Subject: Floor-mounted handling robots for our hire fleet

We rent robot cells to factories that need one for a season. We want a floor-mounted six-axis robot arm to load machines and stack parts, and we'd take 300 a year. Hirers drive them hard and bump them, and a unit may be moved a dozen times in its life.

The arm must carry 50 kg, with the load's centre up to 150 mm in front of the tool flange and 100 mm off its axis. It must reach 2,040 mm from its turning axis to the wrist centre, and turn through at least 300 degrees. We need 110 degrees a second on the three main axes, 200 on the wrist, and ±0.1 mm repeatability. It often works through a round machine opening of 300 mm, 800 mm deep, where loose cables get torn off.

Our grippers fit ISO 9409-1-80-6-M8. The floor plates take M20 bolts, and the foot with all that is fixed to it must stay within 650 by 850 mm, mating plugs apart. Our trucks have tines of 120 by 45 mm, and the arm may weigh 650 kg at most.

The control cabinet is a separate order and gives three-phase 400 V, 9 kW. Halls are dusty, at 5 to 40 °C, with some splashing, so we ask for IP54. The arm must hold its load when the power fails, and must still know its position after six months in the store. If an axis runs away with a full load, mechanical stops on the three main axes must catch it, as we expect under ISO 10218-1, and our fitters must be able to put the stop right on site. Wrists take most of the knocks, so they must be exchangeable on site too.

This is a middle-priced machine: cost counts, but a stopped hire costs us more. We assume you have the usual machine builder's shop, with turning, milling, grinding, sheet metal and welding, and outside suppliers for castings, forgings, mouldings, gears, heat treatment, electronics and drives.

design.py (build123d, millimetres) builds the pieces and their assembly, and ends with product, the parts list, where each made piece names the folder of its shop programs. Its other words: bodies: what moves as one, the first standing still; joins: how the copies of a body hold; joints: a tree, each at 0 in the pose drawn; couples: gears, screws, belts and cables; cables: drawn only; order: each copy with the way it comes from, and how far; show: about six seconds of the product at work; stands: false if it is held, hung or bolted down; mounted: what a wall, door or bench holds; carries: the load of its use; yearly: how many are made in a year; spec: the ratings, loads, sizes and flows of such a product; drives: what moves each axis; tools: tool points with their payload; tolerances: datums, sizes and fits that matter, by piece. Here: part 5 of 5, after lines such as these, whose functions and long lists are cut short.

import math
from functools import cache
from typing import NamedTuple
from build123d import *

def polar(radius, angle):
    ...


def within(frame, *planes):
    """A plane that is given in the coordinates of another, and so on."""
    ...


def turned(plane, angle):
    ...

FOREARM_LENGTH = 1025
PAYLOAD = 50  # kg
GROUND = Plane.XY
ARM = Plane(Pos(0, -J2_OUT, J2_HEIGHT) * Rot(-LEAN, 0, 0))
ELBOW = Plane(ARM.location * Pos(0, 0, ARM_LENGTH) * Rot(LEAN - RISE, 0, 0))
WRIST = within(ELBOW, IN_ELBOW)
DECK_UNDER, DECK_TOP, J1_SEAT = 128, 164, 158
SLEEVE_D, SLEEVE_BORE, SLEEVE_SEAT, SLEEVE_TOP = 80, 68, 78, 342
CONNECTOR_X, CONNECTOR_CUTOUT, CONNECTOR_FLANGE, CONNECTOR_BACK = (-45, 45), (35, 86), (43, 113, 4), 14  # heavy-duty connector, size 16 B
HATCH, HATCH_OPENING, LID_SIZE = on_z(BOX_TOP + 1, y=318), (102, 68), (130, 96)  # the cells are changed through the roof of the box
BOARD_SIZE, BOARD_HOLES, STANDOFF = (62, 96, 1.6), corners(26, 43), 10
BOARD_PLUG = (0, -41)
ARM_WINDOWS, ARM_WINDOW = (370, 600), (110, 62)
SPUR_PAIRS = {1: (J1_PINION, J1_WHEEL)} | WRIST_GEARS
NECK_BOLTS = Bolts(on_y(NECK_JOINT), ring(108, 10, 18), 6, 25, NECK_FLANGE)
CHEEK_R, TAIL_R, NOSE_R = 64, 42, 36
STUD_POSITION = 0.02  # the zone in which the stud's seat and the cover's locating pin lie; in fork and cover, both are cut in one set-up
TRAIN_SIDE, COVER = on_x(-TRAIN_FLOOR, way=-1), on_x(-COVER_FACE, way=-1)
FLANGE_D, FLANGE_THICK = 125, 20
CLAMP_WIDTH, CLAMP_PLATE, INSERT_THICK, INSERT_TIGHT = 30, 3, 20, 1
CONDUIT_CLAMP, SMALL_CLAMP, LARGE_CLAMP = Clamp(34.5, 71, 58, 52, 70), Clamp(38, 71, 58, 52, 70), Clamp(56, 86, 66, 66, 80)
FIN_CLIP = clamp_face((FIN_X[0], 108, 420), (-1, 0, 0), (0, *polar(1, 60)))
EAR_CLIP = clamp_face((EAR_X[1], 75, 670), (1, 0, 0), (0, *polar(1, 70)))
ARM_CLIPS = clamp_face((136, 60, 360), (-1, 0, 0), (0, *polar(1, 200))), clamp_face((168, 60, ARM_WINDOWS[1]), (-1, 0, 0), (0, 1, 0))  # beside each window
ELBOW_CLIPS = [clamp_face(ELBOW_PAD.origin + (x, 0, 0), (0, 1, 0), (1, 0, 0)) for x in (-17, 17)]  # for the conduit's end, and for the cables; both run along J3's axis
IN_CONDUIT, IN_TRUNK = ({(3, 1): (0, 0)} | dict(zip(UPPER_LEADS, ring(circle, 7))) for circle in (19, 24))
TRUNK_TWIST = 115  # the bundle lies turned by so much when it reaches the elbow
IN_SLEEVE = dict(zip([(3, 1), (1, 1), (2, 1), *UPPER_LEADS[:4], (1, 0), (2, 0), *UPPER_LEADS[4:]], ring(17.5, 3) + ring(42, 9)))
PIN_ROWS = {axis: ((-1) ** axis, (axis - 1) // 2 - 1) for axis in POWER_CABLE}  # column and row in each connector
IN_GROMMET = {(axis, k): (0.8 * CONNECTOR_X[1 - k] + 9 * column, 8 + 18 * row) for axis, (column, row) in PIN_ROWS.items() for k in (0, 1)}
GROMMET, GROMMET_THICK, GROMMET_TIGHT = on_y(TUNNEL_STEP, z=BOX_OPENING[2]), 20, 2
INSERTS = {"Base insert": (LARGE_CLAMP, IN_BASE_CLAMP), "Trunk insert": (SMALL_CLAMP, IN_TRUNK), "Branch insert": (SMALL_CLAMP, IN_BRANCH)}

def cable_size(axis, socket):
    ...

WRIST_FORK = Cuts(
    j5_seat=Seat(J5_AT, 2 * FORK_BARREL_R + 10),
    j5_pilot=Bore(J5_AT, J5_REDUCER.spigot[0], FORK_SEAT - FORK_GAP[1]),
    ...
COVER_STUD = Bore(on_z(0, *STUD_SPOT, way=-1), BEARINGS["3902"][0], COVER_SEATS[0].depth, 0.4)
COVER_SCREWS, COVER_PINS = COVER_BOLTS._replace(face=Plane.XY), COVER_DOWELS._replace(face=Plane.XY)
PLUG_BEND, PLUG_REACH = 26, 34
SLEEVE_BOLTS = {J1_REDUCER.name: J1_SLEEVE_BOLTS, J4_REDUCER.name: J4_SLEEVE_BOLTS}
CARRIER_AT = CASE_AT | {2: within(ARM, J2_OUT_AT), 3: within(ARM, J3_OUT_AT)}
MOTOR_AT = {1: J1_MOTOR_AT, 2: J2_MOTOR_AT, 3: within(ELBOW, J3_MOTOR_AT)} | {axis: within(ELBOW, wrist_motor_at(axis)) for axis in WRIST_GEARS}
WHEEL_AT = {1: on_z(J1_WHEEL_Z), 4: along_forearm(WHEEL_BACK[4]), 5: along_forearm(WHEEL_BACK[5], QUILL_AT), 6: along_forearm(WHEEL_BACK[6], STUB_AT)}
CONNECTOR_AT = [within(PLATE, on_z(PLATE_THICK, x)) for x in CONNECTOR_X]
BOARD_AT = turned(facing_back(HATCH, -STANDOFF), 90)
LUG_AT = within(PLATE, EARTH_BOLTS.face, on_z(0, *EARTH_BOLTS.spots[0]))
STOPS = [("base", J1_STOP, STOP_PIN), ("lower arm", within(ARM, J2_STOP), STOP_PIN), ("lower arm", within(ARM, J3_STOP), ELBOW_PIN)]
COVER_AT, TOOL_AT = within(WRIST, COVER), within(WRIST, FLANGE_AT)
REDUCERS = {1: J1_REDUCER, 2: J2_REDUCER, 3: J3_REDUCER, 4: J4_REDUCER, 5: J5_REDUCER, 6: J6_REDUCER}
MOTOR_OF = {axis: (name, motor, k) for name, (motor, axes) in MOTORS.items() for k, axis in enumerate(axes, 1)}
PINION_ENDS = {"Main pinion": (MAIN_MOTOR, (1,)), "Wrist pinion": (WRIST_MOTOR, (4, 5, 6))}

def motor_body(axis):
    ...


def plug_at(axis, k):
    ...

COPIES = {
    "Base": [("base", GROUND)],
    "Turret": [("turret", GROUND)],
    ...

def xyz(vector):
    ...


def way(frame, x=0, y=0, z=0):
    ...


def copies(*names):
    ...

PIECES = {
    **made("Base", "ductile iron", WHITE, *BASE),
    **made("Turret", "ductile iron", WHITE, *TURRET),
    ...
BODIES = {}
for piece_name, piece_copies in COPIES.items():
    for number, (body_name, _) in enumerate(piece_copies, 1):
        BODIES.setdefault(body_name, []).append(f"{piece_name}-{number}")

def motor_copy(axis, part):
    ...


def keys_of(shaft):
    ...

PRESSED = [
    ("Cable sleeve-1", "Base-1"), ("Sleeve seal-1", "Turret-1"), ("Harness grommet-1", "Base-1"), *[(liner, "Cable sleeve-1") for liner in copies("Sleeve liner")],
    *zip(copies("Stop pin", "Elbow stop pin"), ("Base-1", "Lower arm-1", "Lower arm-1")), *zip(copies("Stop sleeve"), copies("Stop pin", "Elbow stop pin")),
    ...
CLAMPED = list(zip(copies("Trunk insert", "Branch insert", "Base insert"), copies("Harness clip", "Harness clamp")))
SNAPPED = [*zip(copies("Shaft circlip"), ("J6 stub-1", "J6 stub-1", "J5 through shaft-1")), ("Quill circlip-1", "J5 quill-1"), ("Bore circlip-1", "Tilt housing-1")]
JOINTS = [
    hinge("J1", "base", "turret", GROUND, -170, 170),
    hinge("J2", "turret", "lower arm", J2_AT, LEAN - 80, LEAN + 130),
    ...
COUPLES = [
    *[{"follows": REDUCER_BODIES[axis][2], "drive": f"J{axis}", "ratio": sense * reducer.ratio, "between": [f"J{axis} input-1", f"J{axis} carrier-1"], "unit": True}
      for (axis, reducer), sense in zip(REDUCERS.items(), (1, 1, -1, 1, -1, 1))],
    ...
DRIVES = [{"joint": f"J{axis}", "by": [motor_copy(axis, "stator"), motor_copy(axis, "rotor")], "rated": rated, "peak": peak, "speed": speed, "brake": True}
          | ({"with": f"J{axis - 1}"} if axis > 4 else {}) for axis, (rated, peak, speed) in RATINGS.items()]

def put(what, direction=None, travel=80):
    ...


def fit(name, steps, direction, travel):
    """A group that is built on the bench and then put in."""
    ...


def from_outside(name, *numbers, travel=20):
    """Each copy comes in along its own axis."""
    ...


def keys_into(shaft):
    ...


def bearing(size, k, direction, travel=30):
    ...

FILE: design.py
def reducer_steps(axis):
    """A hollow reducer comes with its input sleeve; the input gear of the others is loose, and goes in on its shaft."""
    parts = ("case", "carrier", "input") if REDUCERS[axis].name in SLEEVE_BOLTS else ("case", "carrier")
    return [put([f"J{axis} {part}-1" for part in parts]), {"put": [f"J{axis} O-ring-1"], "in_place": "opened"},
            put(f"J{axis} dowel-1", way(within(CARRIER_AT[axis], REDUCERS[axis].dowel.face), z=1), 20)]


def motor_steps(axis):
    name, motor, k = MOTOR_OF[axis]
    steps, out = [put([motor_copy(axis, part) for part in ("stator", "rotor", "brake", "encoder")])], way(MOTOR_AT[axis], z=1)
    if axis in SPUR_PAIRS:
        end, n = next((end, axes.index(axis) + 1) for end, (_, axes) in PINION_ENDS.items() if axis in axes)
        steps += [put(f"J{axis} pinion-1", out, motor.reach + 5), put(f"{end} washer-{n}", out, 35), put(f"{end} screw-{n}", out, 50)]
    else:
        steps += [put(f"J{axis} input-1", out, motor.reach + 5), put(f"J{axis} draw bolt-1", out, 110)]
    return [*fit(f"J{axis} motor", steps, way(MOTOR_AT[axis], z=-1), 130 if axis in SPUR_PAIRS else 170), *from_outside(f"{name} screw", *range(4 * k - 3, 4 * k + 1))]


def idler_steps(name, k, race):
    return [put(f"{name}-{k}"), bearing("3902", race, LEFT)]


def cross_shaft_steps(axis, *gears):
    """All is pressed on at the bench, against shoulders; the shaft then slides into the fork, onto its shim."""
    name, k = f"J{axis} cross shaft", axis - 3
    mitre = fit(f"J{axis} cross mitre", [put(f"Mitre gear-{k}"), bearing("6907", k, LEFT)], RIGHT, 30)
    return [put(f"Mitre shim-{k - 1}", LEFT, 70), *fit(name, [put(f"{name}-1"), *keys_into(name), *mitre, *gears, bearing("6901", k, LEFT)], LEFT, 100)]


def clamp_steps(name, k):
    """A clamp comes with its insert, if it has one."""
    clamp, (_, face) = f"{name}-{k}", COPIES[name][k - 1]
    inserts = [put(insert, way(face, y=1), CLAMP_WIDTH) for insert, holder in CLAMPED if holder == clamp]
    screws, first = ("Base clamp screw", 1) if name == "Harness clamp" else ("Clip screw", 2 * copies("Conduit clamp", "Harness clip").index(clamp) + 1)
    return [*(fit(f"{name.lower()} {k}", [put(clamp), *inserts], way(face, z=1), 20) if inserts else [put(clamp, way(face, z=1), 20)]), *from_outside(screws, first, first + 1)]


def stop_steps(k):
    _, at, pin = STOPS[k - 1]
    return [put(copies("Stop pin", "Elbow stop pin")[k - 1], way(at, z=1), pin.seat + 10), *from_outside("Stop sleeve", k, travel=50)]


ABOVE, BELOW, RIGHT, LEFT, BEHIND, BEFORE = [0, 0, 1], [0, 0, -1], [1, 0, 0], [-1, 0, 0], [0, 1, 0], [0, -1, 0]
FRONT, BACK = way(ELBOW, y=-1), way(ELBOW, y=1)
SHAFT_TRAVEL = FOREARM_LENGTH

WRIST_STEPS = [
    put("Wrist fork-1"), put("Neck dowel-1", BACK, 20), put(copies("Cover dowel"), LEFT, 20),
    *fit("J6 stub", [put("J6 stub-1"), put("Stub shim-1", FRONT, 80), *keys_into("J6 stub"), put("Inner mitre gear-1", FRONT, 80), put("Shaft circlip-2", FRONT, 20)], BACK, 150),
    bearing("6901", 1, FRONT), put("Shaft circlip-1", FRONT, 10), put("Nose cap-1", FRONT, 15),
    put("Cartridge shim-1", BACK, 60),
    *fit("cartridge", [
        put("Neck cartridge-1"),
        *fit("J5 quill", [put("J5 quill-1"), put("Needle bearing-1", BACK, 60), *keys_into("J5 quill"),
                          *fit("quill mitre", [put("Mitre gear-1"), bearing("6907", 1, BACK)], FRONT, 30)], FRONT, 80),
        bearing("6805", 1, BACK, 50), put("Quill circlip-1", BACK, 50), put("Quill seal-1", BACK, 50),
    ], BACK, 80),
    *from_outside("Cartridge screw"),
    *fit("tilt housing", [
        put("Tilt housing-1"),
        put("Mitre shim-3", FRONT, 110),
        *fit("J6 input shaft", [put("J6 input shaft-1"), bearing("6907", 5, BACK, 50), bearing("6907", 6, FRONT, 60), *keys_into("J6 input shaft"),
                                put("Mitre gear-5", BACK, 30), put("J6 input-1", FRONT, 40)], FRONT, 150),
        put("Mitre shim-4", FRONT, 60), put("Bore circlip-1", FRONT, 60),
        bearing("6813", 1, LEFT), put("Tilt seal-1", LEFT, 10),
        *fit("J6 reducer", reducer_steps(6), FRONT, 50),
        *from_outside("J6 case screw"),
    ], FRONT, 150),
    *fit("through shaft", [put("J5 through shaft-1"), bearing("6001", 1, RIGHT, 70), keys_into("J5 through shaft")[0], put("J5 input-1", RIGHT, 60)], RIGHT, 200),
    *fit("J5 reducer", reducer_steps(5), RIGHT, 70),
    *from_outside("J5 case screw"), *from_outside("J5 output screw"),
    put("Trunnion shim-1", LEFT, 50),
    *fit("trunnion", [
        put("Trunnion-1"),
        *fit("J6 sleeve", [put("J6 sleeve-1"), keys_into("J6 sleeve")[0], *fit("sleeve mitre", [put("Mitre gear-4"), bearing("6907", 4, LEFT)], RIGHT, 30)], RIGHT, 60),
        bearing("6804", 1, LEFT), keys_into("J6 sleeve")[1], put("J6 train gear-2", LEFT, 20),
    ], LEFT, 90),
    *from_outside("Trunnion screw"),
    put("Idler stud-1", LEFT, 50),
    # The through shaft is backed at its far end, where the cap is still off, while its gear and its bearing are pressed on
    put("Shaft circlip-3", LEFT, 30), {"put": ["Short key-1"], "path": [[5 * value for value in BACK], [-30, 0, 0]]}, put("Through gear-1", LEFT, 30), bearing("6901", 4, LEFT),
    *cross_shaft_steps(5, put("J5 cross gear-1", LEFT, 30)),
    *cross_shaft_steps(6, put("J6 train gear-1", LEFT, 40), *fit("large idler", idler_steps("Large idler", 1, 3), LEFT, 30), put("Spacer-3", LEFT, 20)),
    *fit("J6 idler", idler_steps("Small idler", 2, 2), LEFT, 50), put("Spacer-1", LEFT, 30),
    *fit("J5 idler", idler_steps("Small idler", 1, 1), LEFT, 30), put("Spacer-2", LEFT, 20),
    put(copies("Cover shim"), LEFT, 10), put("Gear cover-1", LEFT, 20), *from_outside("Cover screw"),
    put("Wrist cap-1", RIGHT, 40), *from_outside("Cap screw"),
    put("Tool flange-1", FRONT, 20), *from_outside("J6 output screw"),
]

# The faces of motors, reducer outputs, trunnion, cartridge, neck, wrist cap and gear cover are put together with liquid gasket, which isn't drawn
ORDER = [
    put("Base-1"),
    put("Cable sleeve-1", ABOVE, 130),
    *fit("turret", [
        put("Turret-1"),
        *fit("J1 reducer", [*reducer_steps(1), put("J1 centre gear-1", ABOVE, 40), *from_outside("Centre gear screw"), bearing("6818", 1, ABOVE)], BELOW, 150),
        *from_outside("J1 case screw"),
    ], ABOVE, 200),
    *from_outside("J1 output screw"),
    put("Sleeve seal-1", ABOVE, 30), *from_outside("Sleeve liner", travel=30),
    *clamp_steps("Harness clamp", 1), *clamp_steps("Harness clip", 1), *clamp_steps("Harness clip", 3),
    *motor_steps(1),
    *fit("J2 reducer", reducer_steps(2), RIGHT, 200),
    *from_outside("J2 case screw"),
    *motor_steps(2),
    *clamp_steps("Conduit clamp", 1),
    *fit("lower arm", [put("Lower arm-1"), *stop_steps(2), *stop_steps(3), *clamp_steps("Conduit clamp", 2), *clamp_steps("Conduit clamp", 3)], RIGHT, 120),
    *from_outside("J2 output screw"),
    *fit("elbow", [put("Elbow housing-1"), *fit("J3 reducer", reducer_steps(3), RIGHT, 140), *from_outside("J3 case screw"), *motor_steps(3),
                   *clamp_steps("Conduit clamp", 4), *clamp_steps("Harness clip", 2)], LEFT, 80),
    *from_outside("J3 output screw"),
    *fit("forearm", [
        put("Forearm-1"),
        *fit("J4 reducer", [*reducer_steps(4), put("Tube seal-1", FRONT, 15)], BACK, 30),
        *from_outside("J4 output screw"),
        *fit("J4 wheel", [put("J4 wheel-1"), bearing("6806", 1, FRONT), bearing("6817", 1, FRONT)], BACK, 20),
        *from_outside("J4 wheel screw"),
        *fit("drive tube", [put("Drive tube-1"), put("Tube bush-1", FRONT, 50), bearing("6806", 2, FRONT, 40), put("Seal sleeve-1", BACK, 150)], FRONT, SHAFT_TRAVEL),
        {"put": keys_of("Drive tube"), "path": [[4 * value for value in way(WHEEL_AT[5], x=1)], [30 * value for value in BACK]]},
        *fit("J5 wheel", [put("J5 wheel-1"), bearing("6902", 1, FRONT), put("Quill seal-2", BACK, 15)], BACK, 40),
        put("Inner shaft-1", FRONT, SHAFT_TRAVEL),
        {"put": keys_of("Inner shaft"), "path": [[2.5 * value for value in way(WHEEL_AT[6], x=1)], [30 * value for value in BACK]]},
        put("J6 wheel-1", BACK, 30),
    ], FRONT, 140),
    *from_outside("J4 case screw"),
    # The wrist goes on before its motors, so that the long shafts turn freely to find their splines
    *fit("wrist", WRIST_STEPS, FRONT, 80),
    *[{"put": [name], "path": [[30 * value for value in BACK], [60 * value for value in way(within(WRIST, NECK_BOLTS.face), *spot)]]} for name, spot in zip(copies("Neck screw"), NECK_BOLTS.spots)],
    put("Line guard-1", way(ELBOW, z=1), 60), *from_outside("Guard screw"),
    *motor_steps(4), *motor_steps(5), *motor_steps(6),
    *stop_steps(1),
    *from_outside("Large plug"), *from_outside("Small plug"), *from_outside("Encoder plug"),
    # The cables are drawn in here, through the conduit, the slackened clamps and the slit inserts and grommet, and their pins are pushed into the connectors last
    put("Harness grommet-1", BEHIND, 170),
    put("Plate gasket-1", BEHIND, 10),
    *fit("connector plate", [
        put("Connector plate-1"), *from_outside("Connector seal"), put(copies("Power connector", "Signal connector"), BEHIND, 20), *from_outside("Connector screw"),
        put("Earth lug-1", BEFORE, 20), put("Lock washer-1", BEFORE, 20), *from_outside("Earth screw"),
    ], BEHIND, 50),
    *from_outside("Plate screw"),
    put("Lid gasket-1", ABOVE, 10),
    *fit("battery lid", [put("Battery lid-1"), *from_outside("Standoff"), put("Battery board-1", BELOW, 10), *from_outside("Board screw")], ABOVE, 50),
    *from_outside("Lid screw"),
    *from_outside("Grease plug"),
]

# ---------------------------------------------------------------- harness
# Two loops stand between their clamps, and the points on them show how they lie in this pose. The shoulder loop has 1,000 mm and rises from the back of the barrel, above
# the motors. At 8 N/m and a stiffness of 0.15 N m2 or more it keeps 40 mm off the castings through all of J2, bends to R85, and loads a clamp with 2 N m;
# at a third of that stiffness it still hangs free. The elbow loop has 890 mm and reaches the elbow along J3's axis, so that J3 twists it and hardly bends it.
# It passes outside the wrist motors through all of J3 and bends to R110; a stiffer one may brush the shoulder loop.
TRUNK = (  # body, frame, point, direction: the shoulder loop, the lower arm with a clamp at each window, and the elbow loop
    ("turret", CONDUIT_CLAMP.way(EAR_CLIP), (0, 0, 0), ABOVE),
    ("turret", GROUND, (-95, 260, 785), (-0.35, 0.9, -0.15)),
    ("turret", GROUND, (-25, 445, 690), (0.95, 0.15, -0.25)),
    ("lower arm", GROUND, (130, 305, 745), (0.1, -0.85, 0.5)),
    ("lower arm", CONDUIT_CLAMP.way(within(ARM, ARM_CLIPS[0])), (0, 0, 0), ABOVE),
    ("lower arm", ARM, (150, -4, ARM_WINDOWS[0] - 18), (1, -0.15, 0.2)),
    ("lower arm", ARM, (240, -20, 480), (0, 0, 1)),
    ("lower arm", ARM, (170, -4, ARM_WINDOWS[1] - 9), (-0.9, 0.4, 0.25)),
    ("lower arm", CONDUIT_CLAMP.way(within(ARM, ARM_CLIPS[1])), (0, 0, 0), ABOVE),
    ("lower arm", ARM, (65, 265, 560), (-0.7, 0.7, -0.15)),
    ("lower arm", ARM, (-140, 335, 600), (-0.8, -0.15, 0.55)),
    ("elbow", ARM, (-205, 230, 775), (0.3, -0.6, 0.75)),
    *[("elbow", CONDUIT_CLAMP.way(within(ELBOW, ELBOW_CLIPS[0]), along), (0, 0, 0), ABOVE) for along in (-CLAMP_WIDTH / 2, 0)],
)
RISER = Plane((18, 102, 525), x_dir=(0, -1, -0.45), z_dir=(-0.15, -0.45, 1))  # between the fin and the foot of the conduit
TRUNK_BEND = 40  # past their last clamp the cables turn up together on this radius, and then part
TRUNK_END = within(SMALL_CLAMP.way(ELBOW_CLIPS[1], INSERT_THICK / 2), Plane((TRUNK_BEND, 0, TRUNK_BEND), x_dir=(0, 0, -1), z_dir=(1, 0, 0)))
BRANCHES = {  # point and direction of the encoder cable, and how far beside it the power cable runs
    1: (((-254, -8, 470), (0, 0, 1), (0, 18, 0)),),
    2: (((-325, -30, 405), (-0.9, -0.4, 0.5), (52, -10, -4)),),
    3: (((6, 127, 66), (-1, -0.3, -0.1), (0, 11, -4)), ((-86, 95, 0), (-0.6, -0.5, -1), (10, 2, -2)), ((-150, 30, -76), (-0.7, -1, 0), (25, 0, 0)), ((-212, -62, -70), (-0.6, -0.8, 0.4), (37, 0, 0))),
    4: (((10, 154, 76), (-1, 0, 0), (0, -10, 0)), ((-100, 128, 41), (-1, -0.1, 0.1), (0, -36, -4))),
    5: (((0, 187, 59), (-1, 0.2, 0), (10, -4, 11)), ((-80, 185, 58), (-1, 0.1, 0.2), (0, -10, -5)), ((-122, 186, 122), (0, -0.2, 1), (0, -20, -8))),
    6: (((10, 160, 60), (-0.7, 0.9, 0.5), (15, 1, -4)), ((2, 187, 117), (0, -0.7, 0.8), (-6, -32, -7))),
}
BACKUP_LOOP = ((5, -16, -44, LEFT), (-18, 2, -44, BEHIND), (12, 18, -44, RIGHT))


def trunk_planes():
    across = FIN_CLIP.x_dir
    for body, frame, point, direction in TRUNK:
        along = Vector(way(frame, *direction))
        across = (across - along * across.dot(along)).normalized()
        yield body, Plane(frame.from_local_coords(point), x_dir=across, z_dir=along)


def through(body, frame, point, direction):
    return [body, xyz(frame.from_local_coords(Vector(point))), way(frame, *direction)]


def gripped(insert, k, lead):
    """Straight through its hole in one copy of an insert."""
    (body, at), spot = COPIES[insert][k - 1], INSERTS[insert][1][lead]
    return [through(body, at, (*spot, z), ABOVE) for z in (0, INSERT_THICK)]

def motor_cable(axis, k):
    """From the back of a connector in the base to a plug of one motor: socket 0 is the encoder's, socket 1 takes power and brake."""
    lead, (column, row), body, frame = (axis, k), PIN_ROWS[axis], motor_body(axis), GROUND if axis < 3 else ELBOW
    points = [through("base", CONNECTOR_AT[1 - k], (7 * column, 18 * row, -CONNECTOR_BACK), BELOW),
              *[through("base", GROMMET, (*IN_GROMMET[lead], z), BELOW) for z in (GROMMET_THICK, 0)], *gripped("Base insert", 1, lead),
              through("base", GROUND, (*IN_SLEEVE[lead], DECK_UNDER + 12), ABOVE), through("turret", GROUND, (*IN_SLEEVE[lead], SLEEVE_TOP), ABOVE)]
    if axis > 2:
        points += [*gripped("Trunk insert", 1, lead), through("turret", RISER, (*IN_CONDUIT[lead], 0), ABOVE),
                   *[through(holder, plane, (*IN_CONDUIT[lead], 0), ABOVE) for holder, plane in trunk_planes()], *gripped("Trunk insert", 2, lead),
                   through(body, turned(within(ELBOW, TRUNK_END), TRUNK_TWIST), (*IN_TRUNK[lead], 0), ABOVE)]
    else:
        points += gripped("Branch insert", 1, lead)
    points += [through(body, frame, Vector(point) + Vector(beside) * k, direction) for point, direction, beside in BRANCHES[axis]]
    points.append(through(body, plug_at(axis, k), (PLUG_REACH, 0, PLUG_BEND), LEFT))
    return {"d": cable_size(axis, k), "finish": "black rubber", "through": points}


def conduit():
    """Corrugated, round the eight cables of the elbow, and held in four clamps."""
    planes, reach = list(trunk_planes()), CLAMP_WIDTH / 2
    ends = {0: -reach, len(planes) - 1: reach}
    return {"d": CONDUIT_CLAMP.bore, "finish": "black plastic", "through": [through(body, plane, (0, 0, ends.get(k, 0)), ABOVE) for k, (body, plane) in enumerate(planes)]}


def backup_lead(side, finish):
    """Plus or minus, from the plug of the battery board to the signal connector, in a loop that lets the lid be lifted out."""
    beside = 1.25 * side
    loop = [through("base", HATCH, (u, v + beside, w), direction) for u, v, w, direction in BACKUP_LOOP]
    ends = through("base", BOARD_AT, (BOARD_PLUG[0] + beside, BOARD_PLUG[1], BOARD_SIZE[2]), ABOVE), through("base", CONNECTOR_AT[1], (-2 * beside, -34, -CONNECTOR_BACK), ABOVE)
    return {"d": 1.6, "finish": finish, "through": [ends[0], *loop, ends[1]]}


# Supply. The cabinet takes 3 x 400 V, 9 kW, and is left out; it holds the fuses, and its two-channel stop circuit cuts all six drives and drops all six brakes.
#   All cables are robot cable, rated for a twist of 360 degrees a metre; J1 twists them by 330.
#   Motor power, 400 V from one drive an axis, by the power connector:
#     J1 and J2: 16 A, 40 A peak, 4 x 2.5 mm2; J3: 8 A, 20 A peak, 4 x 1 mm2; J4, J5 and J6: 3 A, 9 A peak, 4 x 0.75 mm2. A peak lasts 3 s at most.
#   Brakes, 24 V from one output an axis, by the power connector and a 0.5 mm2 pair in each power cable: J1 to J3 1 A each, J4 to J6 0.4 A each.
#   Encoders, 5 V 0.15 A each from their drives, by the signal connector: one cable of four shielded pairs a motor, for supply, data, backup and thermistor.
#   Encoder backup, 3.6 V 0.3 mA from the battery board, where each cell has its fuse and diode, by a red and a black lead to the signal connector and from there in the encoder cables.
#   Protective earth, 4 mm2: from the power connector to the lug on the connector plate, and a core in each power cable to its motor's frame.
CABLES = [
    *[motor_cable(axis, k) for axis in MOTOR_AT for k in (1, 0)],
    conduit(),
    backup_lead(-1, "red plastic"),
    backup_lead(1, "black plastic"),
    {"d": 4, "finish": "green plastic", "through": [through("base", LUG_AT, (16, 0, 2.2), RIGHT), through("base", LUG_AT, (32, 0, 20), ABOVE), through("base", LUG_AT, (4, -8, 44), LEFT),
                                                    through("base", CONNECTOR_AT[0], (0, -35, -CONNECTOR_BACK), ABOVE)]},
]

SHOW = [
    {"move": {"J1": -50, "J2": 60, "J3": 10, "J5": 35, "J6": -50}, "seconds": 1.3},
    {"move": {"J2": 75, "J3": 15, "J5": 15}, "seconds": 0.6},
    {"move": {"J1": 20, "J2": 20, "J3": -15, "J4": 90, "J5": -45, "J6": 90}, "seconds": 1.4},
    {"move": {"J1": 125, "J2": 70, "J3": 15, "J4": 180, "J5": -20, "J6": 180}, "seconds": 1.4},
    {"move": {"J1": 0, "J2": 0, "J3": 0, "J4": 0, "J5": 0, "J6": 0}, "seconds": 1.5},
]


def close_positions(pin, stud, face):
    """The datums are the face of the joint and the hole of the locating pin."""
    pin_at, stud_at = (xyz(cut.face.from_local_coords((*getattr(cut, "spots", [(0, 0)])[0], -cut.depth / 2))) for cut in (pin, stud))
    return {"datums": [xyz(face.from_local_coords(polar(CHEEK_R - 5, 120))), pin_at],
            "features": [{"at": at, "size": "H7", "position": STUD_POSITION} for at in (pin_at, stud_at)]}


product = {
    "name": "Six-axis industrial robot arm, 50 kg",
    "yearly": 300,
    "pieces": PIECES,
    "bodies": BODIES,
    "joins": [[*pair, join] for join, pairs in (("press", PRESSED), ("clamp", CLAMPED), ("snap", SNAPPED)) for pair in pairs],
    "joints": JOINTS,
    "couples": COUPLES,
    "drives": DRIVES,
    "tools": [{"on": "Tool flange-1", "at": xyz(TOOL_AT.offset(FLANGE_THICK).origin), "payload_kg": PAYLOAD}],
    "carries": [{"on": ["Tool flange-1"], "newtons": round(9.81 * PAYLOAD)}],
    "cables": CABLES,
    "order": ORDER,
    "show": SHOW,
    "tolerances": {"Wrist fork": close_positions(WRIST_FORK.cover_dowels, WRIST_FORK.stud, COVER), "Gear cover": close_positions(COVER_PINS.above, COVER_STUD, Plane.XY)},
    "stands": False,
    "mounted": ["Base-1"],  # by eight M20 anchors, which belong to the floor
    "spec": {"grams": 550000, "volts": 400, "watts": 9000, "ip": 54, "mates": [["Tool flange-1", "PCD 80"]]},
}
